Builders of positioning machines need a single-axis linear slide that carries a heavy fixture under a process head and stops at set places. They buy through dealers, fit their own servo motor and drive, and have little length to spare. Dealers will also ask for other strokes. We sell 200 a year of this size.

The slide lies flat in a dry hall, at 5 to 40 °C, with dust and chips falling from above. It must hold its place when power fails. Owners grease it and change the motor without taking it off the machine.

It must fit:
- machine beds with M5 screws in two rows 52 mm apart
- fixtures with six M5 screws, 75 mm apart along and 72 mm across
- a servo motor 60 mm square and up to 130 mm long, with pilot 50, four M4 on a 70 mm circle and a shaft 14 x 30, plain or keyed, limited to 2 N m and 2,800 rpm
- a 24 V supply on a three-pin M8 plug

| Need | Target |
|---|---|
| Travel between stops | 176 mm, at least 140 mm in work |
| Thrust and speed | 2,100 N, 0.23 m/s |
| Load on top, down or sideways | 8,000 N (815 kg) |
| Holding without power | 2,100 N |
| Overrun at full load and speed, drive off | no damage |
| Repeatability | 0.02 mm |
| Size with motor | 620 x 240 x 75 mm |
| Mass without motor | 7.5 kg |
| Works cost | €1,400 |

We have saws, mills, lathes, presses, a small weld shop and an assembly room. Suppliers cast, extrude, mould, cut sheet, grind, plate and anodise, and stock the usual bearings, guides, drives and fasteners.

# The design

**1. What the motor's limits fix**

At 2,800 rpm, 0.23 m/s means 5 mm per motor turn. For thrust, 2 N m x 2π x 0.9 / 2,100 N allows at most 5.4 mm per turn. A 5 mm screw lead driven 1:1 satisfies both. The screw then needs 2,100 x 0.005 / (2π x 0.9) = 1.86 N m.

A 10 mm lead with a 2:1 belt gives the same speed, but a 56-tooth 5 mm pitch pulley is 89 mm across, and the height limit is 75 mm. It would also halve what a brake on the screw can hold.

**2. Fold the motor back**

From the brake's cover screws to the drive plate the slide is 497 mm long. A 130 mm motor in line makes 627 mm before any coupling, so that layout fails the 620 mm limit. The motor therefore lies beside the base, driven by a belt at 120 mm centres. The space between base and motor holds the brake's socket and two clamp screws.

Two 28-tooth HTD 5M pulleys run a belt 15 mm wide and 380 mm long. The working pull is 1.86 / 0.0223 = 83 N, and the motor is pulled outward with 130 N to set the tension. Keyless bushes clamp both pulleys, so a plain or keyed shaft fits and a reversal finds no key play. The screw's bush holds 14 N m.

**3. Eight guide blocks for the side load**

The 8,000 N side load at the carriage top acts 23 mm above the ball tracks. That gives 184 N m, or 2,560 N up and down on rails 72 mm apart. For either side direction only one row of blocks bears on a solid shoulder of the carriage, so I let that row take the whole side force.

- Four blocks: 4,000 N sideways plus 1,280 N vertically on each.
- Six blocks: 2,670 N plus 850 N.
- Eight blocks: 2,000 N plus 640 N, or 2,640 N added together.

A block is rated at 2,840 N, so only eight will do. Four blocks of 42 mm on each rail make the carriage 180 mm long. The rails lie under the fixture's screw rows, so a downward load passes straight into the blocks at 1,000 N each.

Pushed towards the second rail, the carriage bears firmly only on that rail's blocks. The friction of the rail's eighteen M3 screws, at 2,200 N each and a friction of 0.15, would hold only 5,900 of 8,000 N. Steel-filled epoxy therefore fills the gap between the aligned rail and its outer shoulder. Beside the four blocks' steel cores it bears at 8,000 / (4 x 28 x 1.5) = 48 MPa, and it is bought for 80. Pushed the other way, the reference rail could slip by the 0.06 mm that its groove is wider than the rail, so it is screwed down against the groove's outer shoulder.

**4. Length from stop to stop**

The base is 180 mm of carriage + 176 mm of travel + 43 mm at each end = 442 mm. The 43 mm is a 13 mm post and a 30 mm buffer. A bellows of 18 pleats closes to 32 mm, so the buffers may give 11 mm before it is solid. At full travel the other bellows opens to 219 mm of its 238 mm. With 17 pleats it would be rated to 225 mm, and the 9 mm that the buffers give in an overrun would stretch it 3 mm past that. Two leads at each end are kept for overrun, leaving 156 mm in work.

A full load at full speed carries 0.5 x 815 x 0.233² = 22 J. The two polyurethane buffers at each end are rated 13 J each.

**5. A screw and nut that pass under the deck**

The 16 mm ball screw runs 31 mm above the mounting face with a preloaded nut. A round 45 mm flange would stand 22.5 mm above the axis, but the deck is at 16 mm. The flange is therefore made to drawing, with flats 30 mm apart. It clears the deck by 1 mm and the blocks by 0.8 mm on each side.

The nut's bracket hangs from the carriage. A cross rib takes the thrust, so the screws need not hold it by friction. In an overrun the buffers' 6,000 N and the brake's 2,510 N press on this rib. It reaches 2.5 mm into the carriage, and 2.0 mm of that bears with the thickest shim: 8,510 / (30 x 2.0) = 142 MPa. A rib 1 mm lower would bear at 284 MPa, while the carriage can yield at 170. Height errors of base, blocks and bracket add up at the nut, and a chosen shim of 0.3 to 0.7 mm removes them.

A matched pair of 7001 bearings at the drive end takes thrust both ways. The far bearing floats, so the screw can grow with heat. From 5 to 40 °C the base outgrows it by 442 x 0.000011 x 35 = 0.17 mm, and the bearing has 1 mm each way.

**6. Brake on the screw, away from the belt**

On the screw's far end, the brake still holds if the belt breaks. A 2 N m spring-applied brake holds 2 x 2π / 0.005 = 2,510 N, without counting the screw's friction. The wiring sheet has the drive cut the brake's 24 V whenever it goes off, so that the brake closes in an overrun too. Dust could weaken its hold, so a stick-on cap closes the gauge port. Its leads run through a void in the base to an M8 socket beside the motor, so brake and motor are wired at the same end. They never move.

**7. Materials and making**

The base section is about 1,600 mm², so the base weighs 1.9 kg in aluminium. In steel it would be 5.5 kg and take the slide over 7.5 kg. An extrusion brings the T-slots, voids and channel with it, and other strokes need no new die. Milling the section from plate would cost more on every slide, so the cost aim decides for extrusion.

- **Base and carriage:** 6063-T6, extruded with stock on the seats, sawn, milled and anodised.
- **End plates, brackets, belt housing and brake housing:** 6061-T6, milled. At 200 a year this needs no casting tools. Bearing seats and dowel holes are cut in one set-up.
- **Covers:** 5052-H32 sheet, laser-cut flat.
- **Bellows frames, motor plate and shim:** laser-cut steel; frames and motor plate are tapped.
- **Retainer, spacer and stop posts:** turned steel.
- **Bought:** rails and blocks as matched sets, screw and nut with ends to order, bearings, belt, pulleys, bushes, brake, bellows, buffers, socket, epoxy, port cap and fasteners.

**8. Assembly**

1. Press the dowels into the base. Press the reference rail against its outer shoulder and screw it down, lay in the second rail loosely and slide on the blocks. Run the carriage along them to line up the second rail, tighten that rail and lift the carriage off again. Fill the gap outside that rail with epoxy, moving the blocks aside, and let it set.
2. On the bench, join nut, bracket, short bellows, drive plate, bearings and screw. Slide this unit onto the base's dowels.
3. Pass the long bellows and its bracket over the screw from the far end.
4. Gauge the nut bracket's height, lay on the shim and fit the carriage. Tighten the blocks, then the brackets.
5. Thread the brake leads, then fit far plate, floating bearing, brake, box and cover. Stick the cap over the gauge port.
6. Fit socket and motor plate to the belt housing, bolt it on, solder the brake leads to the socket, and put in the pulleys with their belt; the motor's pulley stays loose until the owner fits the motor. Close the cover.

**9. Service**

- **Motor:** with the cover off, the motor is screwed to a sliding plate and pulled outward, and six screws are tightened. Two of them keep the setting while a motor is changed.
- **Nut:** with the carriage at the drive end's buffers, a needle nozzle reaches the nipple through the side T-slot.
- **Rails:** they are greased through the 6 mm gap between the middle blocks.

**10. Check against the brief**

| Target | Verdict |
|---|---|
| Travel | Met: 176 mm, 156 mm in work against 140 mm |
| Thrust and speed | Speed met: 0.233 m/s. Thrust to be tested: 1.86 of 2 N m leaves 0.14 N m for belt, nut preload and wipers |
| Load of 8,000 N | Down: met with the load centred, 1,000 N a block. Sideways: to be tested both ways; 2,640 of 2,840 N a block, with the load at the middle of the carriage top and no thrust. Thrust of 2,100 N at that height adds 200 N and uses up the rating, so both in full at once need stronger blocks |
| Holding | Met: 2,510 N against 2,100 N |
| Overrun | To be tested: 22 J, plus about 0.5 x 0.00012 kg m² x (293 rad/s)² = 5 J in screw, pulleys, belt and a motor's rotor guessed at 0.00004 kg m², make 27 J on buffers rated 26 J. The brake closes as the drive goes off, and its 2,510 N takes up 2.5 J per millimetre, so 0.4 mm of travel with the brake closed covers the 1 J that the buffers lack. Their give, about 2 x 27 / 6,000 = 9 mm, leaves the opened bellows at 228 of 238 mm and the closed one at 34 mm, 2 mm short of solid |
| Repeatability | To be tested; preloaded nut, paired bearings and keyless bushes serve it |
| Size | Met: 554 x 210 x 66 mm, with the motor inside that outline; the limit is 620 x 240 x 75 mm |
| Mass | Estimated at 6.6 kg; to be weighed |
| Cost | Not costed; extrusions, flat covers and stock drive parts serve it, but parts and assembly must be priced against €1,400 before release |
| Bed, fixture, motor and plug | Met: foot slots 52 mm apart, six M5 holes at 75 x 72 mm, motor slots on a 70 mm circle, a 14 mm bush and a three-pin M8 socket; a fixture that overhangs the carriage must clear the bellows, the motor and the belt housing, which stand 2.5, 3 and 6 mm above its top |

Weak spots:
- One small bearing of the pair carries the thrust each way. Its life at a constant 2,100 N is still to be worked out from the maker's rating and tested; if it is short, the drive plate needs a larger pair.
- If the motor keeps pushing during an overrun, the buffers are overloaded. The wiring sheet must have the owner set the drive to cut out as soon as the motor lags behind its command; this stays open until builders confirm that their drives can.
- A full side load asks much of friction under M5 screws, so the machine must give the base a side stop, which the builders have yet to be asked for.
- The second rail is held by epoxy along its outer side, so it is slower to change.
- The bellows keep off falling chips, not liquid.
- The belt housing is milled from solid, and most of the block becomes chips.

Release waits for the costing, the bearing's life, the builders' answers on drive and side stop, and tests of thrust, repeatability, the overrun with a motor fitted and the side load both ways.

design.py (build123d, millimetres) builds the pieces and their assembly, and ends with product, the parts list, where each made piece names the folder of its shop programs. Its other words: bodies: what moves as one, the first standing still; joins: how the copies of a body hold; joints: a tree, each at 0 in the pose drawn; stops: copies that meet at the end of a range; couples: gears, screws, belts and cables; cables: drawn only; order: each copy with the way it comes from, and how far; show: about six seconds of the product at work; stands: false if it is held, hung or bolted down; mounted: what a wall, door or bench holds; hosted: borne by the machine named in part_of; slings: cloth or cord fast to two bodies; part_of: the larger machine; in_place: wound, tied or threaded where it sits; carries: the load of its use; yearly: how many are made in a year; spec: the ratings, loads, sizes and flows of such a product; tools: tool points with their payload; unit: two parts of one bought reducer or screw; tolerances: datums, sizes and fits that matter, by piece. Part 1 of 2:

FILE: design.py
"""Ball-screw linear slide with a long carriage, two bellows, a folded belt drive and a holding brake."""
import math

from build123d import *


# The travel runs along x from the far plate's inner face. Pieces that stand across it are built with their z along the screw.
WIDTH = 100
TOP_Z = 60
AXIS_Z = 31  # height of the ball screw
LEAD_IN, SMALL_LEAD_IN = 0.5, 0.3
PITCH = {3: 0.5, 4: 0.7, 5: 0.8}  # coarse threads
CLEAR = {3: 3.4, 4: 4.5, 5: 5.5}
COUNTERBORE = {3: (6, 3.3), 5: (10, 5.3)}  # diameter, depth
PILOT_PAST = 3  # a blind hole is drilled so much deeper than its thread

# Base
BASE_L = 442
WALL_Z = 30
PROFILE_R = 0.4
SEAT_STOCK = 0.5  # left on the extrusions' seats for milling
TOP_GROOVE_Y, TOP_GROOVE_W, TOP_GROOVE_DEEP = 47, 2, 1.5
EDGE_H, EDGE_DEEP = 5, 0.3  # a milled strip along the foot of the reference side, by which the slide is lined up
SIDE_SLOT_Z = 13
SIDE_SLOT = (5, 7.4, 2, 4.8)  # mouth, width, lip, depth; takes DIN 562 M4 square nuts
FOOT_SLOT_Y = 26
FOOT_SLOT = (5.5, 8.5, 2, 5)  # mouth, width, lip, depth; takes DIN 562 M5 square nuts
TIP_GROOVE = 2.5  # in each foot slot's roof, for the tips of the mounting screws
NUT_ENTRY_D, NUT_ENTRY_X = 12, 15  # where square nuts drop into the foot slots
CHANNEL_W, CHANNEL_FLOOR, CHANNEL_BEVEL = 50, 6, 7
VOID_Y, VOID_Z, VOID_W, VOID_H, VOID_R = 34, 17, 9, 11, 2.5
SEAT_Y, SHOULDER_H, OUTER_SHOULDER_H = 45, 2.5, 1.5  # each rail lies in a groove between two shoulders
GROOVE_PLAY, ADJUST_GAP = 0.06, 0.3  # of the reference rail and the blocks in their grooves; on each side of the other rail
WALL_SCREW = (43, 23.5)  # y, z in both ends
FOOT_SCREW = (45, 5)  # y, z in the far end
FLOOR_SCREW = (37, 6.5)  # y, z in the drive end
END_THREAD = 15
DOWEL = (31, 27.5)  # y, z
DOWEL_D, DOWEL_L, DOWEL_IN, DOWEL_PRESS = 4, 16, 9, 0.02
DOWEL_SLOT_L = 5  # one dowel of each plate lies in a slot
BEARING_PRESS = 0.01  # of the floating bearing's inner ring

# Guides: the slide maker's own rails and blocks, supplied as matched sets; the rails are greased through the gap between the middle blocks
RAIL_Y, RAIL_Z = 36, 32
RAIL_L, RAIL_W, RAIL_H, RAIL_WAIST = 440, 12, 8, 10
RAIL_PITCH, RAIL_HOLES, RAIL_SINK = 25, 18, 4.5
BLOCK_L, BLOCK_W, BLOCK_H, BLOCK_GAP = 42, 26, 16, 3
BLOCK_SUNK = 1  # the blocks stand in grooves of the carriage, which take the side load
CORE_L, CORE_TOP = 28, 4  # the block's steel core
BLOCK_HOLES = (20, 17)
BLOCK_XS = (-67, -24, 24, 67)  # from the carriage's middle
CORE_W, BLOCK_THREAD, BLOCK_PLAY = 22, 5.5, 0.1

# Carriage
CARRIAGE_X, CARRIAGE_L = 272, 180
DECK_Z, DECK_T = RAIL_Z + BLOCK_H - BLOCK_SUNK, 8
STRIP_W, STRIP_H = 8, TOP_Z - DECK_Z - DECK_T
LOAD_HOLE_PITCH = 75
SIDE_GROOVE_W, SIDE_GROOVE_DEEP = 1.4, 0.7
BRACKET_SCREW_Y = 18
NUT_SCREW_XS, TAIL_SCREW_XS = (70.5, 83), (-83, -75)  # from the carriage's middle
CARRIAGE_FAR, CARRIAGE_NEAR = CARRIAGE_X - CARRIAGE_L / 2, CARRIAGE_X + CARRIAGE_L / 2
BRACKET_W, BRACKET_LOW, BRACKET_TOP, BRACKET_BEVEL = 45, -23, DECK_Z - AXIS_Z, 5
BRACKET_L, SCREW_WAY_D = 36, 20
SHIM_T, SHIM_GAP = 0.5, 0.3  # the shim sets the nut's height; the gap lies round the rib
NUT_SEAT = BRACKET_TOP - SHIM_T
NUT_BRACKET_THREAD, FLANGE_THREAD, TAIL_THREAD, FRAME_THREAD = 10.5, 9.5, 7, 7.5
RIB_W, RIB_L, RIB_H, RIB_PLAY = 6, 30, 2.5, 0.02  # across each bracket's top; it takes the thrust
NUT_RIB_AT, TAIL_RIB_AT = 6, 24  # from the bracket's far face
RIB_SLOT_L, RIB_SLOT_DEEP = 38, 3  # long enough to centre the nut

# Ball screw and nut
SCREW_D, LEAD = 16, 5
NUT_D, NUT_L, NUT_PLAY = 28, 42, 0.04
FLANGE_D, FLANGE_FLATS, FLANGE_T = 45, 30, 8  # a compact flange, which passes under the deck and between the blocks
FLANGE_PCD, FLANGE_ANGLES = 36, (30, 150, 210, 330)
NIPPLE_AF, NIPPLE_H, NIPPLE_THREAD = 7, 3, 5.5  # funnel nipple, DIN 3405 A
NIPPLE_AT = (16, SIDE_SLOT_Z - AXIS_Z, 22)  # its seat in the nut bracket: across, up, along
NIPPLE_ROOM, GREASE_WAY, GREASE_THREAD, OIL_HOLE = 12, 4, 7.5, 3
GREASE_PORT_D = 4.8  # in the side slot's floor; with the carriage at the drive end's buffers a 4 mm needle nozzle meets the nipple
FIXED_BEARING = (12, 17.1, 28, 8)  # bore, over the inner ring, outside, width: 7001
FLOATING_BEARING = (10, 15.1, 26, 8)  # 6000
FLOATING_X = -1  # the screw's far shoulder
STUB_D, STUB_START, STUB_END = 8, -11.5, -36  # carries the brake's hub
NUT_X = CARRIAGE_NEAR - BRACKET_L  # where the flange seats
RIB_XS = (CARRIAGE_FAR + TAIL_RIB_AT - CARRIAGE_X, NUT_X + NUT_RIB_AT - CARRIAGE_X)  # from the carriage's middle

# End plates
PLATE_T, PLATE_H = 12.5, 62
PLATE_LOW = 0.5  # the plates end above the base's underside, which alone bears on the machine
NOTCH_W, NOTCH_DEEP = 7, 6.5
NUT_WAY_Y = 45  # middle of the round end of the notch that lets square nuts into the side slots
BOSS_D, BOSS_H, PILOT_PLAY = 46, 8, 0.04
LIP_T, LIP_D = 3.5, 23  # behind the fixed bearings
RETAINER_D, RETAINER_T, RETAINER_BORE, RETAINER_PCD = 45, 5, 18, 37
SPIGOT_H, SPIGOT_PLAY, RETAINER_THREAD = 1.8, 0.1, 8.5  # the spigot clamps the outer rings, and the rim stays clear of the boss
SPACER_D, SPACER_L, SPACER_PLAY = 17, 7.5, 0.1
LOCKNUT_AF, LOCKNUT_D, LOCKNUT_L, LOCKNUT_TURN, JOURNAL_THREAD_L = 19, 24, 8, 45, 12  # M12 x 1
LOCK_SCREW_L, LOCK_SOCKET, LOCK_TIP = 6, (2, 2.5), (1.9, 0.9, 1)  # brass tip: diameter, length outside and inside the screw
STOP_AT = (13.5, -14)  # from the screw's axis
STOP_D, STOP_BORE, STOP_L, STOP_SEAT_THREAD = 14, 5.3, 13, 8.5
BUFFER_D, BUFFER_H, BUFFER_PLATE, BUFFER_STUD = 18, 30, 2, 20
FIXED_X = BASE_L + LIP_T  # the screw's drive shoulder
RETAINER_X = FIXED_X + 2 * FIXED_BEARING[3]
FAR_END = STOP_L + BUFFER_H - CARRIAGE_FAR
NEAR_END = BASE_L - STOP_L - BUFFER_H - CARRIAGE_NEAR
GREASE_PORT_X = NUT_X + NIPPLE_AT[2] + NEAR_END

# Bellows
PLEATS, PLEAT_FLANK = 18, 7.8
FABRIC_T, STIFFENER_T, STIFFENER_GAP = 0.4, 0.5, 0.2
BELLOWS_LOW, BELLOWS_TOP, COLLAR_TOP = 34, 62.5, 61
CUFF_T, FRAME_T = 0.5, 3
COLLAR_L = CUFF_T + FRAME_T
FRAME_W, FRAME_LOW, FRAME_TOP, FRAME_R = 98, 36, 60.2, 1.5
FRAME_GAP_W, FRAME_GAP_Z, TONGUE_W, TONGUE_Z, TONGUE_ARCH = 87, 42, 40, 37, 21
PLATE_FRAME_SCREW = (36.5, 56.5)  # y, z
BRACKET_FRAME_SCREW = (12, 43)  # y, z

# Belt housing; lengths along the screw count from its front face
HOUSING_X = BASE_L + PLATE_T
HOUSING_Y, HOUSING_H, HOUSING_L, HOUSING_R = (-160, 35), 66, 53, 4
HOUSING_LOW = 1  # taken off the underside of housing and cover, so that they hang clear of the machine
COVER_T, COVER_INSET = 2, 4.5
COVER_THREAD = 9.5
HOUSING_WALL, CAVITY_R, FRONT_T = 4, 11, 8
HOUSING_SCREW = (22, 20)  # from the screw's axis
HOUSING_DOWEL, HOUSING_DOWEL_PLAY = (-44, 8), 0.03  # from the screw's axis; it keeps the housing level on its pilot
LABEL_L, LABEL_W, LABEL_R, LABEL_T, LABEL_X = 54, 21, 3, 0.2, 15.5

# Motor face, for a servo motor 60 square: pilot 50, four M4 on a circle of 70, shaft 14 x 30, plain or keyed.
# The motor is screwed through slots to the motor plate. It is pulled outward with 130 N to tension the belt, and all six screws are tightened.
MOTOR_AT = (-120, HOUSING_H / 2 - AXIS_Z)
MOTOR_OPENING, MOTOR_PCD, MOTOR_TRAVEL = 58, 70, 1.5  # travel each way
CLAMP_AT = (44.5, 19)  # from the motor's axis; these two screws keep the setting while a motor is changed
CLAMP_WASHER = (5.3, 10, 1)  # ISO 7089: bore, outside, thickness
MOTOR_PLATE_X, MOTOR_PLATE_H, MOTOR_PLATE_T, MOTOR_PLATE_R = (-29, 51), 57.6, 5, 4.5  # guided between the housing's walls
MOTOR_WINDOW, MOTOR_PLATE_NOTCH = 47, (7.5, 17, 3)  # notch round the brake's socket: depth, width, radius

# Belt stage, HTD 5M
BELT_PITCH, BELT_W, BELT_TEETH, BELT_BACK, BELT_LAND = 5, 15, 76, 1.17, 0.57
BELT_TOOTH = ((0.58, 1.94), (1.07, 1.6), (1.4, 0.97), (1.6, 0))  # half a tooth: along the belt, below the land
PULLEY_TEETH, PULLEY_L, HUB_D, HUB_L = 28, 20, 38, 10  # the hub is the motor pulley's
PULLEY_FLANGE_D, PULLEY_FLANGE_T, PULLEY_GROOVE = 48, 1.5, (3.25, 2.16)
SCREW_BUSH, MOTOR_BUSH = (10, 20, 13, 2.5), (14, 26, 17, 3)  # keyless locking bushes: bore, outside, length, screws
PULLEY_AT = RETAINER_X + SPACER_L + LOCKNUT_L - HOUSING_X  # against the locknut
BUSH_AT = PULLEY_AT + 2  # the screw's shoulder
BELT_AT = PULLEY_AT + PULLEY_L / 2
PITCH_R = PULLEY_TEETH * BELT_PITCH / (2 * math.pi)
CENTRES, BELT_TILT = math.hypot(*MOTOR_AT), math.degrees(math.atan(MOTOR_AT[1] / MOTOR_AT[0]))
BELT_L = 2 * (CENTRES + math.pi * PITCH_R)

# Circlip: groove diameter, groove width, thickness, lug height, width, plier hole, lug width, gap
CLIP_10 = (9.6, 1.1, 1, 3.3, 1.8, 1.5, 3, 2.4)

# Brake and its housing; the housing's lengths count from the far plate's outer face
BOX_W, BOX_L, BOX_R, BOX_COVER_T, BOX_SCREW = 57, 26, 4, 1.5, 24
PORT_D, PORT_AT = 10, 19  # a feeler gauge reaches the brake's discs here
PORT_CAP = (13, 24, 1, 0.2)  # along the screw, across, corner radius, thickness
BOX_BORE = 53
BRAKE_SUNK, BRAKE_PLAY = 2.5, 0.1  # a recess in the far plate centres the brake
BRAKE_D, BRAKE_BORE, BRAKE_PCD, BRAKE_ANGLES = 52, 18, 44, (30, 150, 270)
BRAKE_POT, BRAKE_ARMATURE, BRAKE_DISC, BRAKE_MIDDLE, BRAKE_FLANGE, BRAKE_GAP = 14, 2.5, 2, 1.5, 2.6, 0.1  # in turn; a gap on each side of each disc
BRAKE_HUB_D, BRAKE_DISC_D, BRAKE_SLEEVE = 14, 36, 6
BRAKE_KEY = (2, 10, 1.2)  # DIN 6885 A: width, length, depth in the shaft
BRAKE_X = BRAKE_SUNK - PLATE_T
BRAKE_DISCS = [BRAKE_POT + BRAKE_ARMATURE + BRAKE_GAP + k * (BRAKE_DISC + 2 * BRAKE_GAP + BRAKE_MIDDLE) for k in (0, 1)]
BRAKE_L = BRAKE_DISCS[1] + BRAKE_DISC + BRAKE_GAP + BRAKE_FLANGE
BRAKE_KEY_X = BRAKE_X - (BRAKE_POT + BRAKE_L) / 2

# The brake's leads pass through the far plate and along a void of the base to a socket beside the motor
LEAD_D, LEAD_HOLE, LEAD_WAY_W, LEAD_WAY_DEEP = 1.2, 4, 6, 8
LEAD_AT = (-22, -8)  # where they leave the brake, from the screw's axis
LEAD_VOID = (-VOID_Y, VOID_Z - AXIS_Z)

# The brake's M8 socket, IEC 61076-2-104; it screws in from inside, with thread lock in place of its nut; lengths count from the seat of its flange
JACK_AT, JACK_D, JACK_PITCH = (-66, MOTOR_AT[1]), 10, 0.75
JACK_FACE, JACK_TAIL, JACK_CUP, JACK_FLANGE = 8, 7, 3, (13, 2)
JACK_MATE, JACK_CORE, JACK_DEEP, JACK_KEY = 8, 5.4, 7, (0.9, 0.7)
JACK_PIN, JACK_PCD = 1, 3.4

STAND = (Align.CENTER, Align.CENTER, Align.MIN)
HANG = (Align.CENTER, Align.CENTER, Align.MAX)


def pair(y, z, datum=0):
    """A place and its mirror image in the middle plane, with z counted from datum."""
    return [(-y, z - datum), (y, z - datum)]


def corners(a, b, centre=(0, 0)):
    return [(centre[0] + i * a, centre[1] + j * b) for i, j in ((-1, -1), (1, -1), (1, 1), (-1, 1))]


def on_circle(d, angles, centre=(0, 0)):
    return [(centre[0] + d / 2 * math.cos(math.radians(a)), centre[1] + d / 2 * math.sin(math.radians(a))) for a in angles]


RAIL_XS = [(k - (RAIL_HOLES - 1) / 2) * RAIL_PITCH for k in range(RAIL_HOLES)]
RAIL_SCREWS = [(BASE_L / 2 + x, y) for y in (-RAIL_Y, RAIL_Y) for x in RAIL_XS]
BLOCKS = [(x, y) for y in (-RAIL_Y, RAIL_Y) for x in BLOCK_XS]
BLOCK_PATTERN = corners(BLOCK_HOLES[0] / 2, BLOCK_HOLES[1] / 2)
BLOCK_SCREWS = [(x + dx, y + dy) for x, y in BLOCKS for dx, dy in BLOCK_PATTERN]
LOAD_HOLES = [(k * LOAD_HOLE_PITCH, y) for y in (-RAIL_Y, RAIL_Y) for k in (-1, 0, 1)]
NUT_SCREWS = [(x, y) for x in NUT_SCREW_XS for y in (-BRACKET_SCREW_Y, BRACKET_SCREW_Y)]
TAIL_SCREWS = [(x, y) for x in TAIL_SCREW_XS for y in (-BRACKET_SCREW_Y, BRACKET_SCREW_Y)]
NUT_BRACKET_HOLES = [(y, CARRIAGE_X + x - NUT_X) for x, y in NUT_SCREWS]  # across, along
TAIL_BRACKET_HOLES = [(y, CARRIAGE_X + x - CARRIAGE_FAR) for x, y in TAIL_SCREWS]
WALL_SCREWS, FOOT_SCREWS, FLOOR_SCREWS, DOWELS = (pair(*p, AXIS_Z) for p in (WALL_SCREW, FOOT_SCREW, FLOOR_SCREW, DOWEL))
PLATE_FRAME_SCREWS, BRACKET_FRAME_SCREWS = pair(*PLATE_FRAME_SCREW, AXIS_Z), pair(*BRACKET_FRAME_SCREW, AXIS_Z)
STOPS = pair(*STOP_AT)
FLANGE_SCREWS = on_circle(FLANGE_PCD, FLANGE_ANGLES)
RETAINER_SCREWS = on_circle(RETAINER_PCD, (0, 90, 180, 270))
HOUSING_SCREWS = corners(*HOUSING_SCREW)
HOUSING_W, HOUSING_TALL = HOUSING_Y[1] - HOUSING_Y[0], HOUSING_H - HOUSING_LOW
HOUSING_MID = (sum(HOUSING_Y) / 2, HOUSING_LOW + HOUSING_TALL / 2 - AXIS_Z)
CAVITY_MID = (HOUSING_MID[0], MOTOR_AT[1])
COVER_SCREWS = corners(HOUSING_W / 2 - COVER_INSET, HOUSING_TALL / 2 - COVER_INSET, HOUSING_MID)
MOTOR_SCREWS = on_circle(MOTOR_PCD, (45, 135, 225, 315), MOTOR_AT)
CLAMP_SCREWS = [(MOTOR_AT[0] + CLAMP_AT[0], MOTOR_AT[1] + side * CLAMP_AT[1]) for side in (-1, 1)]
BOX_SCREWS = corners(BOX_SCREW, BOX_SCREW)
BRAKE_SCREWS = on_circle(BRAKE_PCD, BRAKE_ANGLES)
JACK_PINS = on_circle(JACK_PCD, (30, 150, 270))
NUT_ENTRIES = [(NUT_ENTRY_X, y) for y in (-FOOT_SLOT_Y, FOOT_SLOT_Y)]
RAIL_GROOVES = [(-RAIL_Y + GROOVE_PLAY / 2, RAIL_W + GROOVE_PLAY), (RAIL_Y, RAIL_W + 2 * ADJUST_GAP)]  # middle, width; the reference rail lies against its outer shoulder, the second rail is aligned by the carriage
LEAD_WAY = [(-y, z) for y, z in (LEAD_AT, LEAD_VOID)]  # in the far plate
SHIM_HOLES = [(x, y) for y, x in NUT_BRACKET_HOLES]
SHIM_NOTCH = (NUT_RIB_AT + RIB_W / 2 + SHIM_GAP, RIB_L + 2 * SHIM_GAP)  # depth, width
ACCESS_HOLES = PLATE_FRAME_SCREWS[:1]  # with the cover off, a key reaches the bellows screw behind the belt housing


def at_height(z, places):
    return Locations(*[(*p, z) for p in places])


def from_below(z, places):
    return Locations(*[Location((*p, z), (180, 0, 0)) for p in places])


def along(x, y=0, z=0):
    """A place on or beside the screw's axis, facing the belt housing."""
    return Location(Plane((x, y, AXIS_Z + z), x_dir=(0, 1, 0), z_dir=(1, 0, 0)))


def back(x, y=0, z=0):
    """A place on or beside the screw's axis, facing the far end."""
    return Location(Plane((x, y, AXIS_Z + z), x_dir=(0, -1, 0), z_dir=(-1, 0, 0)))


def drill(d, deep):
    Cylinder(d / 2, deep, align=HANG, mode=Mode.SUBTRACT)


def tap(size, deep):
    """A blind tapped hole on its deeper pilot."""
    drill(size, deep)
    drill(size - PITCH[size], deep + PILOT_PAST)


def counterbore(size, through):
    drill(CLEAR[size], through)
    drill(*COUNTERBORE[size])


def lead_in(d):
    Cone(d / 2, d / 2 + LEAD_IN, LEAD_IN, align=HANG, mode=Mode.SUBTRACT)


def turned(outline):
    """Revolves a half section, given as (diameter, z), about z."""
    with BuildPart() as part:
        with BuildSketch(Plane.XZ):
            Polygon(*[(d / 2, z) for d, z in outline], align=None)
        revolve(axis=Axis.Z)
    return part.part


def t_slot(middle, slot, stock=0, tip=0):
    """The outline of a T-slot as (along the face, into it)."""
    mouth, wide, lip, deep = slot
    half = [(mouth / 2, -stock), (mouth / 2, lip), (wide / 2, lip), (wide / 2, deep)]
    if tip:
        half += [(mouth / 2, deep), (mouth / 2, deep + tip)]
    return [(middle - a, b) for a, b in half] + [(middle + a, b) for a, b in half[::-1]]


def base_outline():
    """The base as extruded, with stock on the underside and in the rails' grooves."""
    side, shoulder_y, pad_z = WIDTH / 2, RAIL_Y - RAIL_W / 2 + SEAT_STOCK, RAIL_Z + OUTER_SHOULDER_H
    inner, outer = TOP_GROOVE_Y - TOP_GROOVE_W / 2, TOP_GROOVE_Y + TOP_GROOVE_W / 2
    half = [*t_slot(FOOT_SLOT_Y, FOOT_SLOT, SEAT_STOCK, TIP_GROOVE), (side, -SEAT_STOCK), *[(side - b, a) for a, b in t_slot(SIDE_SLOT_Z, SIDE_SLOT)], (side, WALL_Z),
            (outer, WALL_Z), (outer, WALL_Z - TOP_GROOVE_DEEP), (inner, WALL_Z - TOP_GROOVE_DEEP), (inner, WALL_Z),
            (SEAT_Y, WALL_Z), (SEAT_Y, pad_z), (shoulder_y, pad_z), (shoulder_y, RAIL_Z + SHOULDER_H),
            (CHANNEL_W / 2, RAIL_Z + SHOULDER_H), (CHANNEL_W / 2, CHANNEL_FLOOR + CHANNEL_BEVEL), (CHANNEL_W / 2 - CHANNEL_BEVEL, CHANNEL_FLOOR)]
    return half + [(-y, z) for y, z in half[::-1]]


def base_section():
    with BuildSketch() as section:
        Polygon(*base_outline(), align=None)
        fillet(section.vertices(), PROFILE_R)
        with Locations(*pair(VOID_Y, VOID_Z)):
            RectangleRounded(VOID_W, VOID_H, VOID_R, mode=Mode.SUBTRACT)
    return section.sketch


def make_base():
    with BuildPart() as base:
        extrude(Plane.YZ * base_section(), amount=BASE_L, dir=(1, 0, 0))
        split(bisect_by=Plane.XY)  # the underside is faced
        with Locations((BASE_L / 2, -WIDTH / 2, 0)):  # the reference edge
            Box(BASE_L, 2 * EDGE_DEEP, EDGE_H, align=STAND, mode=Mode.SUBTRACT)
        for y, wide in RAIL_GROOVES:
            with Locations((BASE_L / 2, y, RAIL_Z)):
                Box(BASE_L, wide, SHOULDER_H, align=STAND, mode=Mode.SUBTRACT)
        with at_height(RAIL_Z, RAIL_SCREWS):
            drill(3, RAIL_Z - VOID_Z)  # tapped through into the void
        with Locations(*[back(0, *p) for p in WALL_SCREWS + FOOT_SCREWS], *[along(BASE_L, *p) for p in WALL_SCREWS + FLOOR_SCREWS]):
            tap(5, END_THREAD)
        with Locations(*[back(0, *p) for p in DOWELS], *[along(BASE_L, *p) for p in DOWELS]):
            drill(DOWEL_D - DOWEL_PRESS, DOWEL_IN + 1)
        with from_below(0, NUT_ENTRIES):
            drill(NUT_ENTRY_D, FOOT_SLOT[3])
        with Locations(Location((GREASE_PORT_X, WIDTH / 2, SIDE_SLOT_Z), (-90, 0, 0))):
            drill(GREASE_PORT_D, WIDTH / 2)
    return base.part


def carriage_section(stock=0):
    """The deck with its two strips; the extrusion has stock underneath and on the strips."""
    with BuildSketch() as section:
        with Locations((0, (DECK_T - stock) / 2)):
            Rectangle(WIDTH, DECK_T + stock)
        with Locations(*pair(RAIL_Y, DECK_T + (STRIP_H + stock) / 2)):
            Rectangle(STRIP_W, STRIP_H + stock)
        fillet([v for v in section.vertices() if abs(v.Y - DECK_T) < 0.01], PROFILE_R)
        with Locations(*pair(WIDTH / 2, DECK_T / 2)):
            Ellipse(SIDE_GROOVE_DEEP, SIDE_GROOVE_W / 2, mode=Mode.SUBTRACT)
    return section.sketch


def make_carriage():
    with BuildPart() as carriage:
        extrude(Plane.YZ * carriage_section(), amount=CARRIAGE_L / 2, both=True)
        with at_height(DECK_T, BLOCK_SCREWS + TAIL_SCREWS):
            counterbore(3, DECK_T)
        with at_height(DECK_T, NUT_SCREWS):
            counterbore(5, DECK_T)
        with at_height(DECK_T + STRIP_H, LOAD_HOLES):
            drill(5, DECK_T + STRIP_H)  # M5 for the load
        with Locations((0, -RAIL_Y, 0), (0, RAIL_Y, 0)):  # grooves for the blocks
            Box(CARRIAGE_L, BLOCK_W + GROOVE_PLAY, BLOCK_SUNK, align=STAND, mode=Mode.SUBTRACT)
        with BuildSketch():  # slots for the brackets' ribs
            with Locations(*[(x, 0) for x in RIB_XS]):
                SlotOverall(RIB_SLOT_L, RIB_W, rotation=90)
        extrude(amount=RIB_SLOT_DEEP, mode=Mode.SUBTRACT)
    return carriage.part


def bracket_outline(top):
    low = [(BRACKET_W / 2 - BRACKET_BEVEL, BRACKET_LOW), (BRACKET_W / 2, BRACKET_LOW + BRACKET_BEVEL), (BRACKET_W / 2, top)]
    return low + [(-x, y) for x, y in low[::-1]]


def on_seat(seat, places):
    return Locations(*[Location((x, seat, z), (-90, 0, 0)) for x, z in places])


def ribbed_block(seat, rib_at):
    """What both brackets share."""
    with BuildPart() as block:
        with BuildSketch():
            Polygon(*bracket_outline(seat), align=None)
        extrude(amount=BRACKET_L)
        with on_seat(seat, [(0, rib_at)]):
            Box(RIB_L, RIB_W - RIB_PLAY, BRACKET_TOP + RIB_H - seat, align=STAND)
        chamfer(block.edges().group_by(Axis.Y)[-1], SMALL_LEAD_IN)
    return block.part


def make_nut_bracket():
    across, up, at = NIPPLE_AT
    with BuildPart() as bracket:
        add(ribbed_block(NUT_SEAT, NUT_RIB_AT))
        with from_below(0, [(0, 0)]):
            drill(NUT_D, BRACKET_L)
            lead_in(NUT_D)
        with from_below(0, FLANGE_SCREWS):
            tap(4, FLANGE_THREAD)
        with at_height(BRACKET_L, BRACKET_FRAME_SCREWS):
            tap(3, FRAME_THREAD)
        with on_seat(NUT_SEAT, NUT_BRACKET_HOLES):
            tap(5, NUT_BRACKET_THREAD)
        with BuildSketch(Plane.YZ.offset(across)):  # room for the grease nipple
            SlotCenterPoint((BRACKET_LOW, at), (up, at), NIPPLE_ROOM)
        extrude(amount=BRACKET_W / 2 - across, mode=Mode.SUBTRACT)
        with Locations(Location(NIPPLE_AT, (0, 90, 0))):
            tap(5, GREASE_THREAD)
            drill(GREASE_WAY, across + GREASE_WAY)
        with on_seat(NUT_SEAT, [(0, at)]):  # grease rises to the nut's oil hole; the nut shuts the upper end
            drill(GREASE_WAY, NUT_SEAT - up)
    return bracket.part


def make_nut_shim():
    """Each slide gets the thickness, 0.3 to 0.7 in steps of 0.02, that is gauged between its blocks and its nut bracket at the drive end."""
    with BuildPart() as shim:
        with BuildSketch():
            Rectangle(BRACKET_L, BRACKET_W, align=(Align.MIN, Align.CENTER))
            Rectangle(*SHIM_NOTCH, align=(Align.MIN, Align.CENTER), mode=Mode.SUBTRACT)
            with Locations(*SHIM_HOLES):
                Circle(CLEAR[5] / 2, mode=Mode.SUBTRACT)
        extrude(amount=SHIM_T)
    return shim.part


def make_bellows_bracket():
    with BuildPart() as bracket:
        add(ribbed_block(BRACKET_TOP, TAIL_RIB_AT))
        with from_below(0, [(0, 0)]):
            drill(SCREW_WAY_D, BRACKET_L)
        with from_below(0, BRACKET_FRAME_SCREWS):
            tap(3, FRAME_THREAD)
        with on_seat(BRACKET_TOP, TAIL_BRACKET_HOLES):
            tap(3, TAIL_THREAD)
    return bracket.part


def end_plate(sunk_screws):
    """What both end plates share; z = 0 lies on the base."""
    with BuildPart() as plate:
        with Locations((0, (PLATE_LOW + PLATE_H) / 2 - AXIS_Z, 0)):
            Box(WIDTH, PLATE_H - PLATE_LOW, PLATE_T, align=STAND)
        with BuildSketch(Plane.XY.offset(PLATE_T)):  # notches for the heads of the bellows' screws
            for x, y in PLATE_FRAME_SCREWS:
                SlotCenterPoint((x, PLATE_H - AXIS_Z), (x, y), NOTCH_W)
        extrude(amount=-NOTCH_DEEP, mode=Mode.SUBTRACT)
        with at_height(PLATE_T, PLATE_FRAME_SCREWS):
            drill(CLEAR[3], PLATE_T)
        with at_height(PLATE_T, sunk_screws):
            counterbore(5, PLATE_T)
        with BuildSketch():
            with Locations(DOWELS[0]):
                Circle(DOWEL_D / 2)
            with Locations(DOWELS[1]):
                SlotOverall(DOWEL_SLOT_L, DOWEL_D)
        extrude(amount=PLATE_T, mode=Mode.SUBTRACT)
        chamfer(plate.edges(Select.LAST).group_by(Axis.Z)[0], LEAD_IN)
    return plate.part


def make_drive_plate():
    top = PLATE_T + BOSS_H
    with BuildPart() as plate:
        add(end_plate(WALL_SCREWS + FLOOR_SCREWS))
        with Locations((0, 0, PLATE_T)):
            Cylinder((BOSS_D - PILOT_PLAY) / 2, BOSS_H, align=STAND)  # centres the belt housing
        chamfer(plate.edges().group_by(Axis.Z)[-1], LEAD_IN)
        with Locations((0, 0, top)):
            drill(FIXED_BEARING[2], top - LIP_T)
            drill(LIP_D, top)
            lead_in(FIXED_BEARING[2])
        with at_height(top, RETAINER_SCREWS):
            tap(4, RETAINER_THREAD)
        with at_height(PLATE_T, HOUSING_SCREWS):
            drill(5, PLATE_T)
        with at_height(PLATE_T, [HOUSING_DOWEL]):
            drill(DOWEL_D - DOWEL_PRESS, PLATE_T)
        with at_height(PLATE_T, [LEAD_VOID]):
            drill(CLEAR[5], PLATE_T)
        with from_below(0, STOPS):
            tap(5, STOP_SEAT_THREAD)
    return plate.part


def make_far_plate():
    with BuildPart() as plate:
        add(end_plate(WALL_SCREWS))
        with BuildSketch():  # square nuts slide through here into the side slots
            for x, y in pair(NUT_WAY_Y, SIDE_SLOT_Z, AXIS_Z):
                SlotCenterPoint((math.copysign(WIDTH / 2, x), y), (x, y), SIDE_SLOT[1])
        extrude(amount=PLATE_T, mode=Mode.SUBTRACT)
        with Locations((0, 0, PLATE_T)):
            drill(BRAKE_D + BRAKE_PLAY, BRAKE_SUNK)
            lead_in(BRAKE_D + BRAKE_PLAY)
            drill(FLOATING_BEARING[2], PLATE_T)
        with Locations((0, 0, PLATE_T - BRAKE_SUNK)):
            lead_in(FLOATING_BEARING[2])
        with at_height(PLATE_T, FOOT_SCREWS):
            drill(CLEAR[5], PLATE_T)
        with at_height(PLATE_T, BOX_SCREWS):
            drill(4, PLATE_T)
        with at_height(PLATE_T - BRAKE_SUNK, STOPS):
            drill(5, PLATE_T)
        with at_height(PLATE_T - BRAKE_SUNK, BRAKE_SCREWS):
            drill(3, PLATE_T)
        with at_height(PLATE_T - BRAKE_SUNK, LEAD_WAY[:1]):
            drill(LEAD_HOLE, PLATE_T)
        with BuildSketch():  # the brake's leads cross to the base's void here
            SlotCenterPoint((Vector(LEAD_WAY[0]) + Vector(LEAD_WAY[1])) / 2, LEAD_WAY[1], LEAD_WAY_W)
        extrude(amount=LEAD_WAY_DEEP, mode=Mode.SUBTRACT)
    return plate.part


def retainer_outline():
    spigot, top = FIXED_BEARING[2] - SPIGOT_PLAY, SPIGOT_H + RETAINER_T
    return [(spigot - 2 * SMALL_LEAD_IN, 0), (spigot, SMALL_LEAD_IN), (spigot, SPIGOT_H), (RETAINER_D, SPIGOT_H), (RETAINER_D, top - LEAD_IN), (RETAINER_D - 2 * LEAD_IN, top)]


def retainer_bore():
    """Relieved so that the spigot bears on the outer ring alone."""
    return [(LIP_D, 0), (LIP_D, SPIGOT_H), (RETAINER_BORE, SPIGOT_H), (RETAINER_BORE, SPIGOT_H + RETAINER_T)]


def make_bearing_retainer():
    top = SPIGOT_H + RETAINER_T
    with BuildPart() as retainer:
        add(turned(retainer_outline() + retainer_bore()[::-1]))
        with at_height(top, RETAINER_SCREWS):
            drill(CLEAR[4], top)
    return retainer.part


def make_bearing_spacer():
    with BuildPart() as spacer:
        Cylinder(SPACER_D / 2, SPACER_L, align=STAND)
        Hole((FIXED_BEARING[0] + SPACER_PLAY) / 2)
    return spacer.part


def make_stop_post():
    """The buffer's stud passes through it into the end plate, with thread lock."""
    with BuildPart() as post:
        Cylinder(STOP_D / 2, STOP_L, align=STAND)
        Hole(STOP_BORE / 2)
    return post.part


def frame_outline(width, low, top, radius):
    """An arch that clears the rails, with a tongue that reaches down round the screw."""
    with BuildSketch() as arch:
        with Locations((0, (low + top) / 2 - AXIS_Z)):
            Rectangle(width, top - low)
        with Locations((0, FRAME_GAP_Z - AXIS_Z)):
            Rectangle(FRAME_GAP_W, FRAME_GAP_Z, align=(Align.CENTER, Align.MAX), mode=Mode.SUBTRACT)
            Rectangle(TONGUE_W, FRAME_GAP_Z - TONGUE_Z, align=(Align.CENTER, Align.MAX))
        Circle(TONGUE_ARCH / 2, mode=Mode.SUBTRACT)
        if radius:
            fillet(arch.vertices(), radius)
    return arch.sketch


def make_bellows_frame():
    with BuildPart() as frame:
        extrude(frame_outline(FRAME_W, FRAME_LOW, FRAME_TOP, FRAME_R), amount=FRAME_T)
        with at_height(FRAME_T, PLATE_FRAME_SCREWS):
            drill(3, FRAME_T)
        with at_height(FRAME_T, BRACKET_FRAME_SCREWS):
            drill(CLEAR[3], FRAME_T)
    return frame.part


def fold(side, top, wall, z):
    """One crease of a bellows: two legs and a roof."""
    low, top = BELLOWS_LOW - AXIS_Z, top - AXIS_Z
    half = [(side - wall, top - wall), (side - wall, low), (side, low), (side, top)]
    return Wire.make_polygon([(x, y, z) for x, y in half] + [(-x, y, z) for x, y in half[::-1]])


def bellows(length):
    """Pleated fabric; roof and legs fold half a pleat out of step, and a stiffener rides on the rails in each fold."""
    step = (length - 2 * COLLAR_L) / (2 * PLEATS)
    side, wall = WIDTH / 2, FABRIC_T * PLEAT_FLANK / step
    deep = math.sqrt(PLEAT_FLANK**2 - step**2) - wall
    creases = [fold(side - deep, BELLOWS_TOP, wall, COLLAR_L + k * step) if k % 2 else fold(side, BELLOWS_TOP - deep, wall, COLLAR_L + k * step) for k in range(1, 2 * PLEATS)]
    start, end = ([fold(side, COLLAR_TOP, FABRIC_T, z) for z in zs] for zs in ((0, COLLAR_L), (length - COLLAR_L, length)))
    with BuildPart() as cover:
        add(Solid.make_loft(start + creases + end, ruled=True))
        with BuildSketch(Plane.XY, Plane.XY.offset(length - CUFF_T)):  # cuffs, clamped under the frames
            add(frame_outline(WIDTH, BELLOWS_LOW, COLLAR_TOP, 0))
            with Locations(*PLATE_FRAME_SCREWS, *BRACKET_FRAME_SCREWS):
                Circle(CLEAR[3] / 2, mode=Mode.SUBTRACT)
        extrude(amount=CUFF_T)
        with BuildSketch(*[Plane.XY.offset(COLLAR_L + 2 * k * step - STIFFENER_T / 2) for k in range(1, PLEATS)]):
            with Locations((0, BELLOWS_LOW - AXIS_Z)):
                Rectangle(WIDTH - 1.7 * wall, BELLOWS_TOP - deep - 0.15 * wall - BELLOWS_LOW, align=(Align.CENTER, Align.MIN))
            Rectangle(2 * (RAIL_Y + RAIL_W / 2 + STIFFENER_GAP), 2 * (RAIL_Z + RAIL_H + STIFFENER_GAP - AXIS_Z), mode=Mode.SUBTRACT)
            Rectangle(CHANNEL_W, 2 * (DECK_Z - AXIS_Z), mode=Mode.SUBTRACT)
        extrude(amount=STIFFENER_T)
    return cover.part


def make_long_bellows():
    return bellows(CARRIAGE_FAR)


def make_short_bellows():
    return bellows(BASE_L - CARRIAGE_NEAR)


def make_belt_housing():
    with BuildPart() as housing:
        with BuildSketch():
            with Locations(HOUSING_MID):
                RectangleRounded(HOUSING_W, HOUSING_TALL, HOUSING_R)
        extrude(amount=HOUSING_L)
        with BuildSketch(Plane.XY.offset(FRONT_T)):  # room for the belt
            with Locations(CAVITY_MID):
                RectangleRounded(HOUSING_W - 2 * HOUSING_WALL, HOUSING_H - 2 * HOUSING_WALL, CAVITY_R)
        extrude(amount=HOUSING_L - FRONT_T, mode=Mode.SUBTRACT)
        with from_below(0, [(0, 0)]):
            drill(BOSS_D, FRONT_T)
            lead_in(BOSS_D)
        with from_below(0, [*HOUSING_SCREWS, *ACCESS_HOLES, LEAD_VOID]):
            drill(CLEAR[5], FRONT_T)
        with from_below(0, [JACK_AT]):
            drill(JACK_D, FRONT_T)
        with BuildSketch():
            with Locations(HOUSING_DOWEL):
                SlotOverall(DOWEL_SLOT_L, DOWEL_D + HOUSING_DOWEL_PLAY)
        extrude(amount=FRONT_T, mode=Mode.SUBTRACT)
        chamfer(housing.edges(Select.LAST).group_by(Axis.Z)[0], LEAD_IN)
        with BuildSketch():  # the motor slides in these to tension the belt
            for places, wide in (([MOTOR_AT], MOTOR_OPENING), (MOTOR_SCREWS, CLEAR[4]), (CLAMP_SCREWS, CLEAR[5])):
                with Locations(*places):
                    SlotCenterToCenter(2 * MOTOR_TRAVEL, wide)
        extrude(amount=FRONT_T, mode=Mode.SUBTRACT)
        with at_height(HOUSING_L, COVER_SCREWS):
            tap(4, COVER_THREAD)
    return housing.part


def make_motor_plate():
    """Built in the housing's coordinates; it lies inside the motor face and is the nut for all six screws."""
    (outer, inner), (deep, wide, radius) = MOTOR_PLATE_X, MOTOR_PLATE_NOTCH
    with BuildPart() as plate:
        with BuildSketch():
            with Locations(MOTOR_AT):
                with Locations(((outer + inner) / 2, 0)):
                    RectangleRounded(inner - outer, MOTOR_PLATE_H, MOTOR_PLATE_R)
                with Locations((inner, 0)):
                    RectangleRounded(2 * deep, wide, radius, mode=Mode.SUBTRACT)
                Circle(MOTOR_WINDOW / 2, mode=Mode.SUBTRACT)
        extrude(amount=MOTOR_PLATE_T)
        with at_height(MOTOR_PLATE_T, MOTOR_SCREWS):
            drill(4, MOTOR_PLATE_T)
        with at_height(MOTOR_PLATE_T, CLAMP_SCREWS):
            drill(5, MOTOR_PLATE_T)
    return plate.part


def make_housing_cover():
    with BuildPart() as cover:
        with BuildSketch():
            with Locations(HOUSING_MID):
                RectangleRounded(HOUSING_W, HOUSING_TALL, HOUSING_R)
            with Locations(*COVER_SCREWS):
                Circle(CLEAR[4] / 2, mode=Mode.SUBTRACT)
        extrude(amount=COVER_T)
    return cover.part


def keyseat(d, middle, key):
    """The room of a parallel key on the +x side of a shaft along z."""
    wide, long, deep = key
    with BuildPart() as seat:
        with BuildSketch(Plane.YZ.offset(d / 2 - deep)):
            with Locations((0, middle)):
                SlotOverall(long, wide, rotation=90)
        extrude(amount=2 * deep)
    return seat.part


def make_brake_housing():
    with BuildPart() as box:
        with BuildSketch():
            RectangleRounded(BOX_W, BOX_W, BOX_R)
            Circle(BOX_BORE / 2, mode=Mode.SUBTRACT)
            with Locations(*BOX_SCREWS):
                Circle(CLEAR[4] / 2, mode=Mode.SUBTRACT)
        extrude(amount=BOX_L)
        with Locations(Location((0, BOX_W / 2, PORT_AT), (-90, 0, 0))):
            drill(PORT_D, BOX_W / 2)
    return box.part


def make_brake_cover():
    with BuildPart() as cover:
        with BuildSketch():
            RectangleRounded(BOX_W, BOX_W, BOX_R)
            with Locations(*BOX_SCREWS):
                Circle(CLEAR[4] / 2, mode=Mode.SUBTRACT)
        extrude(amount=BOX_COVER_T)
    return cover.part


# Bought parts

def rail_bar(length, play):
    """The rail's section with a ball track in each side, grown by the play."""
    w, n, h = RAIL_W / 2 + play, RAIL_WAIST / 2 + play, RAIL_H
    half = [(w, -play), (w, h * 0.45), (n, h * 0.58), (n, h * 0.68), (w, h * 0.8), (w, h * 0.95 + play), (w - h * 0.05, h + play)]
    with BuildPart() as bar:
        with BuildSketch(Plane.YZ):
            Polygon(*half, *[(-y, z) for y, z in half[::-1]], align=None)
        extrude(amount=length / 2, both=True)
    return bar.part


def make_rail():
    with BuildPart() as rail:
        add(rail_bar(RAIL_L, 0))
        with Locations(*[(x, 0, RAIL_H) for x in RAIL_XS]):
            drill(3.5, RAIL_H)
            drill(COUNTERBORE[3][0], RAIL_SINK)
    return rail.part


def block_core_blank():
    with BuildPart() as core:
        with Locations((0, 0, BLOCK_H)):
            Box(CORE_L, BLOCK_W, CORE_TOP, align=HANG)
            Box(CORE_L, CORE_W, BLOCK_H - BLOCK_GAP - 1, align=HANG)
        chamfer(core.edges().filter_by(Axis.X).group_by(Axis.Z)[-1], SMALL_LEAD_IN)
    return core.part


def make_guide_block():
    with BuildPart() as core:
        add(block_core_blank())
        add(rail_bar(BLOCK_L, BLOCK_PLAY), mode=Mode.SUBTRACT)
        with at_height(BLOCK_H, BLOCK_PATTERN):
            drill(3, BLOCK_THREAD)
    return core.part


def make_guide_block_body():
    """The polymer body with the ball returns and wipers."""
    with BuildPart() as body:
        with Locations((0, 0, BLOCK_GAP)):
            Box(BLOCK_L, BLOCK_W, BLOCK_H - BLOCK_SUNK - BLOCK_GAP - 0.5, align=STAND)
        chamfer(body.edges().filter_by(Axis.Z), 0.5)
        add(block_core_blank(), mode=Mode.SUBTRACT)
        add(rail_bar(BLOCK_L, BLOCK_PLAY), mode=Mode.SUBTRACT)
    return body.part


def make_ball_screw():
    """Built in the product's x, with its ends machined to order."""
    far, near, c = FLOATING_BEARING[0] + BEARING_PRESS, FIXED_BEARING[0], LEAD_IN
    groove, shoulder = FLOATING_X - FLOATING_BEARING[3], HOUSING_X + BUSH_AT
    seat, end = SCREW_BUSH[0], shoulder + SCREW_BUSH[2]
    with BuildPart() as screw:
        add(turned([(0, STUB_END), (STUB_D - 2 * c, STUB_END), (STUB_D, STUB_END + c), (STUB_D, STUB_START), (far - 2 * c, STUB_START), (far, STUB_START + c),
                    (far, groove - CLIP_10[1]), (CLIP_10[0], groove - CLIP_10[1]), (CLIP_10[0], groove), (far, groove), (far, FLOATING_X),
                    (SCREW_D - 2 * c, FLOATING_X), (SCREW_D, FLOATING_X + c), (SCREW_D, FIXED_X - c), (SCREW_D - 2 * c, FIXED_X), (near, FIXED_X),
                    (near, shoulder - SMALL_LEAD_IN), (near - 2 * SMALL_LEAD_IN, shoulder), (seat, shoulder), (seat, end - c), (seat - 2 * c, end), (0, end)]))
        add(keyseat(STUB_D, BRAKE_KEY_X, BRAKE_KEY), mode=Mode.SUBTRACT)
    return screw.part


def make_ball_nut():
    end = NUT_L - FLANGE_T
    with BuildPart() as nut:
        with BuildSketch():
            Circle(FLANGE_D / 2)
            Rectangle(FLANGE_D, FLANGE_FLATS, mode=Mode.INTERSECT)
            with Locations(*FLANGE_SCREWS):
                Circle(CLEAR[4] / 2, mode=Mode.SUBTRACT)
        extrude(amount=-FLANGE_T)
        Cylinder((NUT_D - NUT_PLAY) / 2, end, align=STAND)
        chamfer(nut.edges().group_by(Axis.Z)[-1], LEAD_IN)
        Hole(SCREW_D / 2 + 0.1)
        with Locations((0, 0, end), Location((0, 0, -FLANGE_T), (180, 0, 0))):  # the wipers lie a little below the ends
            drill((SCREW_D + NUT_D) / 2, 1)
        with Locations(Location((0, -NUT_D / 2, NIPPLE_AT[2]), (90, 0, 0))):
            drill(OIL_HOLE, NUT_D / 2)
    return nut.part


def make_grease_nipple():
    with BuildPart() as nipple:
        with BuildSketch():
            RegularPolygon(NIPPLE_AF / 2, 6, major_radius=False)
        extrude(amount=NIPPLE_H)
        add(turned([(0, -NIPPLE_THREAD), (5 - 2 * LEAD_IN, -NIPPLE_THREAD), (5, LEAD_IN - NIPPLE_THREAD), (5, 0), (0, 0)]))
        with Locations((0, 0, NIPPLE_H)):
            CounterSinkHole(1, 2.5, counter_sink_angle=120)
    return nipple.part


def inner_ring(bearing):
    bore, shoulder, _, wide = bearing
    with BuildPart() as ring:
        Cylinder(shoulder / 2, wide, align=STAND)
        Hole(bore / 2)
    return ring.part


def outer_ring(bearing):
    """The outer ring with its balls and seals; the seals lie below the faces."""
    _, shoulder, outside, wide = bearing
    with BuildPart() as ring:
        Cylinder(outside / 2, wide, align=STAND)
        chamfer(ring.edges().filter_by(GeomType.CIRCLE), 0.15)
        Hole(shoulder / 2 + 0.3)
        with Locations((0, 0, wide), Location((0, 0, 0), (180, 0, 0))):
            drill(outside - (outside - shoulder) * 0.4, 0.3)
    return ring.part


def make_locknut():
    with BuildPart() as nut:
        with BuildSketch():
            Circle(LOCKNUT_D / 2)
            Rectangle(LOCKNUT_AF, LOCKNUT_AF, rotation=45, mode=Mode.INTERSECT)
        extrude(amount=LOCKNUT_L)
        Hole(FIXED_BEARING[0] / 2)
        with Locations(Location((0, LOCKNUT_D / 2, LOCKNUT_L / 2), (-90, 0, 0))):
            drill(4, LOCKNUT_D / 2)
    return nut.part


def shaft_circlip(clip):
    groove, _, thick, lug, wide, hole, lug_w, gap = clip
    inner, across = groove / 2, (gap + lug_w) / 2
    with BuildPart() as ring:
        with BuildSketch():
            with Locations((0, 0.2 * wide)):
                Circle(inner + 0.8 * wide)
            with Locations(*pair(across, -0.6 * inner)):
                Rectangle(lug_w, inner + lug, align=(Align.CENTER, Align.MAX))
            Circle(inner + lug, mode=Mode.INTERSECT)
            Circle(inner, mode=Mode.SUBTRACT)
            Rectangle(gap, inner + 2 * lug, align=(Align.CENTER, Align.MAX), mode=Mode.SUBTRACT)
            with Locations(*pair(across, -math.sqrt((inner + lug - hole) ** 2 - across**2))):
                Circle(hole / 2, mode=Mode.SUBTRACT)
        extrude(amount=thick)
    return ring.part


def parallel_key(key):
    wide, long, _ = key
    with BuildPart() as part:
        with BuildSketch():
            SlotOverall(long, wide)
        extrude(amount=wide)
    return part.part


def in_keyseat(d, key):
    return Location((d / 2 - key[2], 0, 0), (0, 90, 0))


def keyway(d, key, length):
    """Cuts a hub's keyway on the +x side of its bore."""
    wide, _, deep = key
    Box(d / 2 + wide - deep + 0.2, wide, length, align=(Align.MIN, Align.CENTER, Align.MIN), mode=Mode.SUBTRACT)


def pulley(bore, hub=0):
    wide, deep = PULLEY_GROOVE
    tips = PITCH_R - BELT_LAND
    with BuildPart() as wheel:
        with BuildSketch():
            Circle(tips)
            with PolarLocations(tips, PULLEY_TEETH):
                SlotOverall(2 * deep, wide, mode=Mode.SUBTRACT)
        extrude(amount=PULLEY_L)
        with Locations((0, 0, 0), (0, 0, PULLEY_L - PULLEY_FLANGE_T)):
            Cylinder(PULLEY_FLANGE_D / 2, PULLEY_FLANGE_T, align=STAND)
        if hub:
            Cylinder(HUB_D / 2, hub, align=HANG)
        with Locations((0, 0, PULLEY_L)):
            drill(bore, PULLEY_L + hub)
            lead_in(bore)
    return wheel.part


def make_pulley():
    return pulley(SCREW_BUSH[1])


def make_motor_pulley():
    return pulley(MOTOR_BUSH[1], HUB_L)


def locking_bush(bush):
    bore, outside, length, size = bush
    with BuildPart() as ring:
        with BuildSketch():
            Circle(outside / 2)
            Circle(bore / 2, mode=Mode.SUBTRACT)
            Rectangle(outside, 1, align=(Align.MIN, Align.CENTER), mode=Mode.SUBTRACT)
        extrude(amount=length)
        with BuildSketch(Plane.XY.offset(length)):
            with PolarLocations((bore + outside) / 4, 4, start_angle=45):
                Circle(0.9 * size)
                RegularPolygon(0.4 * size, 6, major_radius=False, mode=Mode.SUBTRACT)
        extrude(amount=size)
    return ring.part


def on_belt(s, out):
    """The point s along the pitch line, from where it meets the screw's pulley, and out towards the belt's back."""
    second_half, s = divmod(s % BELT_L, BELT_L / 2)
    wrapped = min(s, math.pi * PITCH_R)
    x = CENTRES / 2 + (PITCH_R + out) * math.sin(wrapped / PITCH_R) - (s - wrapped)
    y = -(PITCH_R + out) * math.cos(wrapped / PITCH_R)
    return (-x, -y) if second_half else (x, y)

def make_belt():
    tooth = [(-u, depth) for u, depth in BELT_TOOTH[::-1]] + list(BELT_TOOTH)
    with BuildPart() as belt:
        with BuildSketch():
            SlotCenterToCenter(CENTRES, 2 * (PITCH_R + BELT_BACK))
            Polygon(*[on_belt(k * BELT_L / BELT_TEETH + u, -BELT_LAND - depth) for k in range(BELT_TEETH) for u, depth in tooth], align=None, mode=Mode.SUBTRACT)
        extrude(amount=BELT_W / 2, both=True)
    return belt.part


def make_clamp_washer():
    bore, outside, thick = CLAMP_WASHER
    with BuildPart() as washer:
        Cylinder(outside / 2, thick, align=STAND)
        Hole(bore / 2)
    return washer.part


def make_brake_body():
    """The coil's pot with its springs, three sleeves, the middle plate and the end flange."""
    with BuildPart() as body:
        Cylinder(BRAKE_D / 2, BRAKE_POT, align=STAND)
        with Locations(*BRAKE_SCREWS):
            Cylinder(BRAKE_SLEEVE / 2, BRAKE_L, align=STAND)
        for disc, thick in zip(BRAKE_DISCS, (BRAKE_MIDDLE, BRAKE_FLANGE)):
            with Locations((0, 0, disc + BRAKE_DISC + BRAKE_GAP)):
                Cylinder(BRAKE_D / 2, thick, align=STAND)
        Hole(BRAKE_BORE / 2)
        with at_height(BRAKE_L, BRAKE_SCREWS):
            drill(CLEAR[3], BRAKE_L)
    return body.part


def make_brake_armature():
    with BuildPart() as armature:
        with BuildSketch(Plane.XY.offset(BRAKE_POT)):
            Circle(BRAKE_D / 2 - 1.5)
            Circle(BRAKE_BORE / 2, mode=Mode.SUBTRACT)
            with Locations(*BRAKE_SCREWS):
                Circle(BRAKE_SLEEVE / 2 + 0.05, mode=Mode.SUBTRACT)
        extrude(amount=BRAKE_ARMATURE)
    return armature.part


def make_brake_rotor():
    """The hub with both lined discs."""
    with BuildPart() as rotor:
        with Locations((0, 0, BRAKE_POT)):
            Cylinder(BRAKE_HUB_D / 2, BRAKE_L - BRAKE_POT, align=STAND)
        with Locations(*[(0, 0, z) for z in BRAKE_DISCS]):
            Cylinder(BRAKE_DISC_D / 2, BRAKE_DISC, align=STAND)
        with Locations((0, 0, BRAKE_L)):
            drill(STUB_D, BRAKE_L)
        keyway(STUB_D, BRAKE_KEY, BRAKE_L)
    return rotor.part


def make_jack_shell():
    flange_d, flange_t = JACK_FLANGE
    with BuildPart() as shell:
        with Locations((0, 0, JACK_FACE)):
            Cylinder(JACK_D / 2, JACK_FACE + JACK_TAIL, align=HANG)
        Cylinder(flange_d / 2, flange_t, align=HANG)
        chamfer(shell.edges().group_by(Axis.Z)[-1], 0.4)
        Hole(JACK_MATE / 2)
    return shell.part


def make_jack_insert():
    with BuildPart() as insert:
        with Locations((0, 0, -JACK_TAIL)):
            Cylinder(JACK_MATE / 2, JACK_TAIL + JACK_FACE - JACK_DEEP, align=STAND)
            Cylinder(JACK_CORE / 2, JACK_TAIL + JACK_FACE - 0.5, align=STAND)
        with Locations((0, JACK_CORE / 2, JACK_FACE)):  # keyway
            Box(*JACK_KEY, JACK_DEEP, align=HANG, mode=Mode.SUBTRACT)
        with Locations(*JACK_PINS):
            Hole(JACK_PIN / 2 + 0.2)
    return insert.part


def make_jack_contacts():
    top, low = JACK_FACE - 0.8, -JACK_TAIL - JACK_CUP
    with BuildPart() as contacts:
        with at_height(low, JACK_PINS):
            Cylinder(JACK_PIN / 2 + 0.2, top - low, align=STAND)
        with at_height(top, JACK_PINS):
            drill(JACK_PIN + 0.04, JACK_DEEP)
        with from_below(low, JACK_PINS):  # solder cups
            drill(JACK_PIN + 0.04, JACK_CUP - 0.8)
    return contacts.part


def make_buffer_stud():
    with BuildPart() as stud:
        Cylinder(5 / 2, BUFFER_STUD, align=STAND)
        chamfer(stud.edges().group_by(Axis.Z)[-1], LEAD_IN)
        Cylinder(BUFFER_D / 2, BUFFER_PLATE, align=HANG)
    return stud.part


def make_buffer():
    with BuildPart() as buffer:
        with Locations((0, 0, -BUFFER_PLATE)):
            Cylinder(BUFFER_D / 2, BUFFER_H - BUFFER_PLATE, align=HANG)
        fillet(buffer.edges().group_by(Axis.Z)[0], BUFFER_D / 12)
    return buffer.part


def make_label():
    with BuildPart() as label:
        with BuildSketch():
            RectangleRounded(LABEL_W, LABEL_L, LABEL_R)
        extrude(amount=LABEL_T)
    return label.part


def make_port_cap():
    """It keeps dust out of the brake."""
    long, wide, radius, thick = PORT_CAP
    with BuildPart() as cap:
        with BuildSketch():
            RectangleRounded(long, wide, radius)
        extrude(amount=thick)
    return cap.part


def make_rail_filling():
    """Epoxy between the second rail and its outer shoulder; it takes the side load."""
    with BuildPart() as filling:
        Box(RAIL_L, ADJUST_GAP, OUTER_SHOULDER_H, align=STAND)
    return filling.part


def make_dowel():
    with BuildPart() as dowel:
        Cylinder(DOWEL_D / 2, DOWEL_L, align=STAND)
        chamfer(dowel.edges().filter_by(GeomType.CIRCLE), 0.4)
    return dowel.part


def cap_screw(size, length):
    """ISO 4762."""
    head, key = {3: (5.5, 2.5), 4: (7, 3), 5: (8.5, 4)}[size]
    tip, edge = 0.12 * size, 0.1 * size
    with BuildPart() as screw:
        add(turned([(0, -length), (size - 2 * tip, -length), (size, tip - length), (size, 0), (head, 0), (head, size - edge), (head - 2 * edge, size), (0, size)]))
        with BuildSketch(Plane.XY.offset(size)):
            RegularPolygon(key / 2, 6, major_radius=False)
        extrude(amount=-0.55 * size, mode=Mode.SUBTRACT)
    return screw.part


def button_screw(size, length):
    """ISO 7380."""
    head, high, key = 1.9 * size, 0.55 * size, {3: 2, 4: 2.5, 5: 3}[size]
    tip, rim, crown = 0.12 * size, 0.08 * size, 0.4 * size
    with BuildPart() as screw:
        with BuildSketch(Plane.XZ):
            with BuildLine():
                Polyline((crown, high), (0, high), (0, -length), (size / 2 - tip, -length), (size / 2, tip - length), (size / 2, 0), (head / 2, 0), (head / 2, rim))
                RadiusArc((head / 2, rim), (crown, high), -size)
            make_face()
        revolve(axis=Axis.Z)
        with BuildSketch(Plane.XY.offset(high)):
            RegularPolygon(key / 2, 6, major_radius=False)
        extrude(amount=-0.6 * high, mode=Mode.SUBTRACT)
    return screw.part


def make_lock_screw_tip():
    d, out, inside = LOCK_TIP
    with BuildPart() as tip:
        Cylinder(d / 2, out + inside, align=STAND)
        chamfer(tip.edges().group_by(Axis.Z)[0], 0.15)
    return tip.part


def make_lock_screw():
    d, out, inside = LOCK_TIP
    with BuildPart() as screw:
        with Locations((0, 0, out)):
            Cylinder(4 / 2, LOCK_SCREW_L - out, align=STAND)
        chamfer(screw.edges().filter_by(GeomType.CIRCLE), 0.4)
        with from_below(out, [(0, 0)]):
            drill(d, inside)
        with BuildSketch(Plane.XY.offset(LOCK_SCREW_L)):
            RegularPolygon(LOCK_SOCKET[0] / 2, 6, major_radius=False)
        extrude(amount=-LOCK_SOCKET[1], mode=Mode.SUBTRACT)
    return screw.part


ON_SCREW, ON_MOTOR, MIDWAY = (along(HOUSING_X, k * MOTOR_AT[0], k * MOTOR_AT[1]) * Rot(0, 0, BELT_TILT) for k in (0, 1, 0.5))
STOP_PLACES = [along(0, *p) for p in STOPS] + [back(BASE_L, *p) for p in STOPS]
ON_POST, ON_LOCKNUT = Location((0, 0, STOP_L), (180, 0, 0)), along(RETAINER_X + SPACER_L) * Rot(0, 0, LOCKNUT_TURN)
IN_LOCKNUT = ON_LOCKNUT * Location((0, FIXED_BEARING[0] / 2, LOCKNUT_L / 2), (-90, 0, 0))
IN_WALL = back(HOUSING_X + FRONT_T, *JACK_AT)
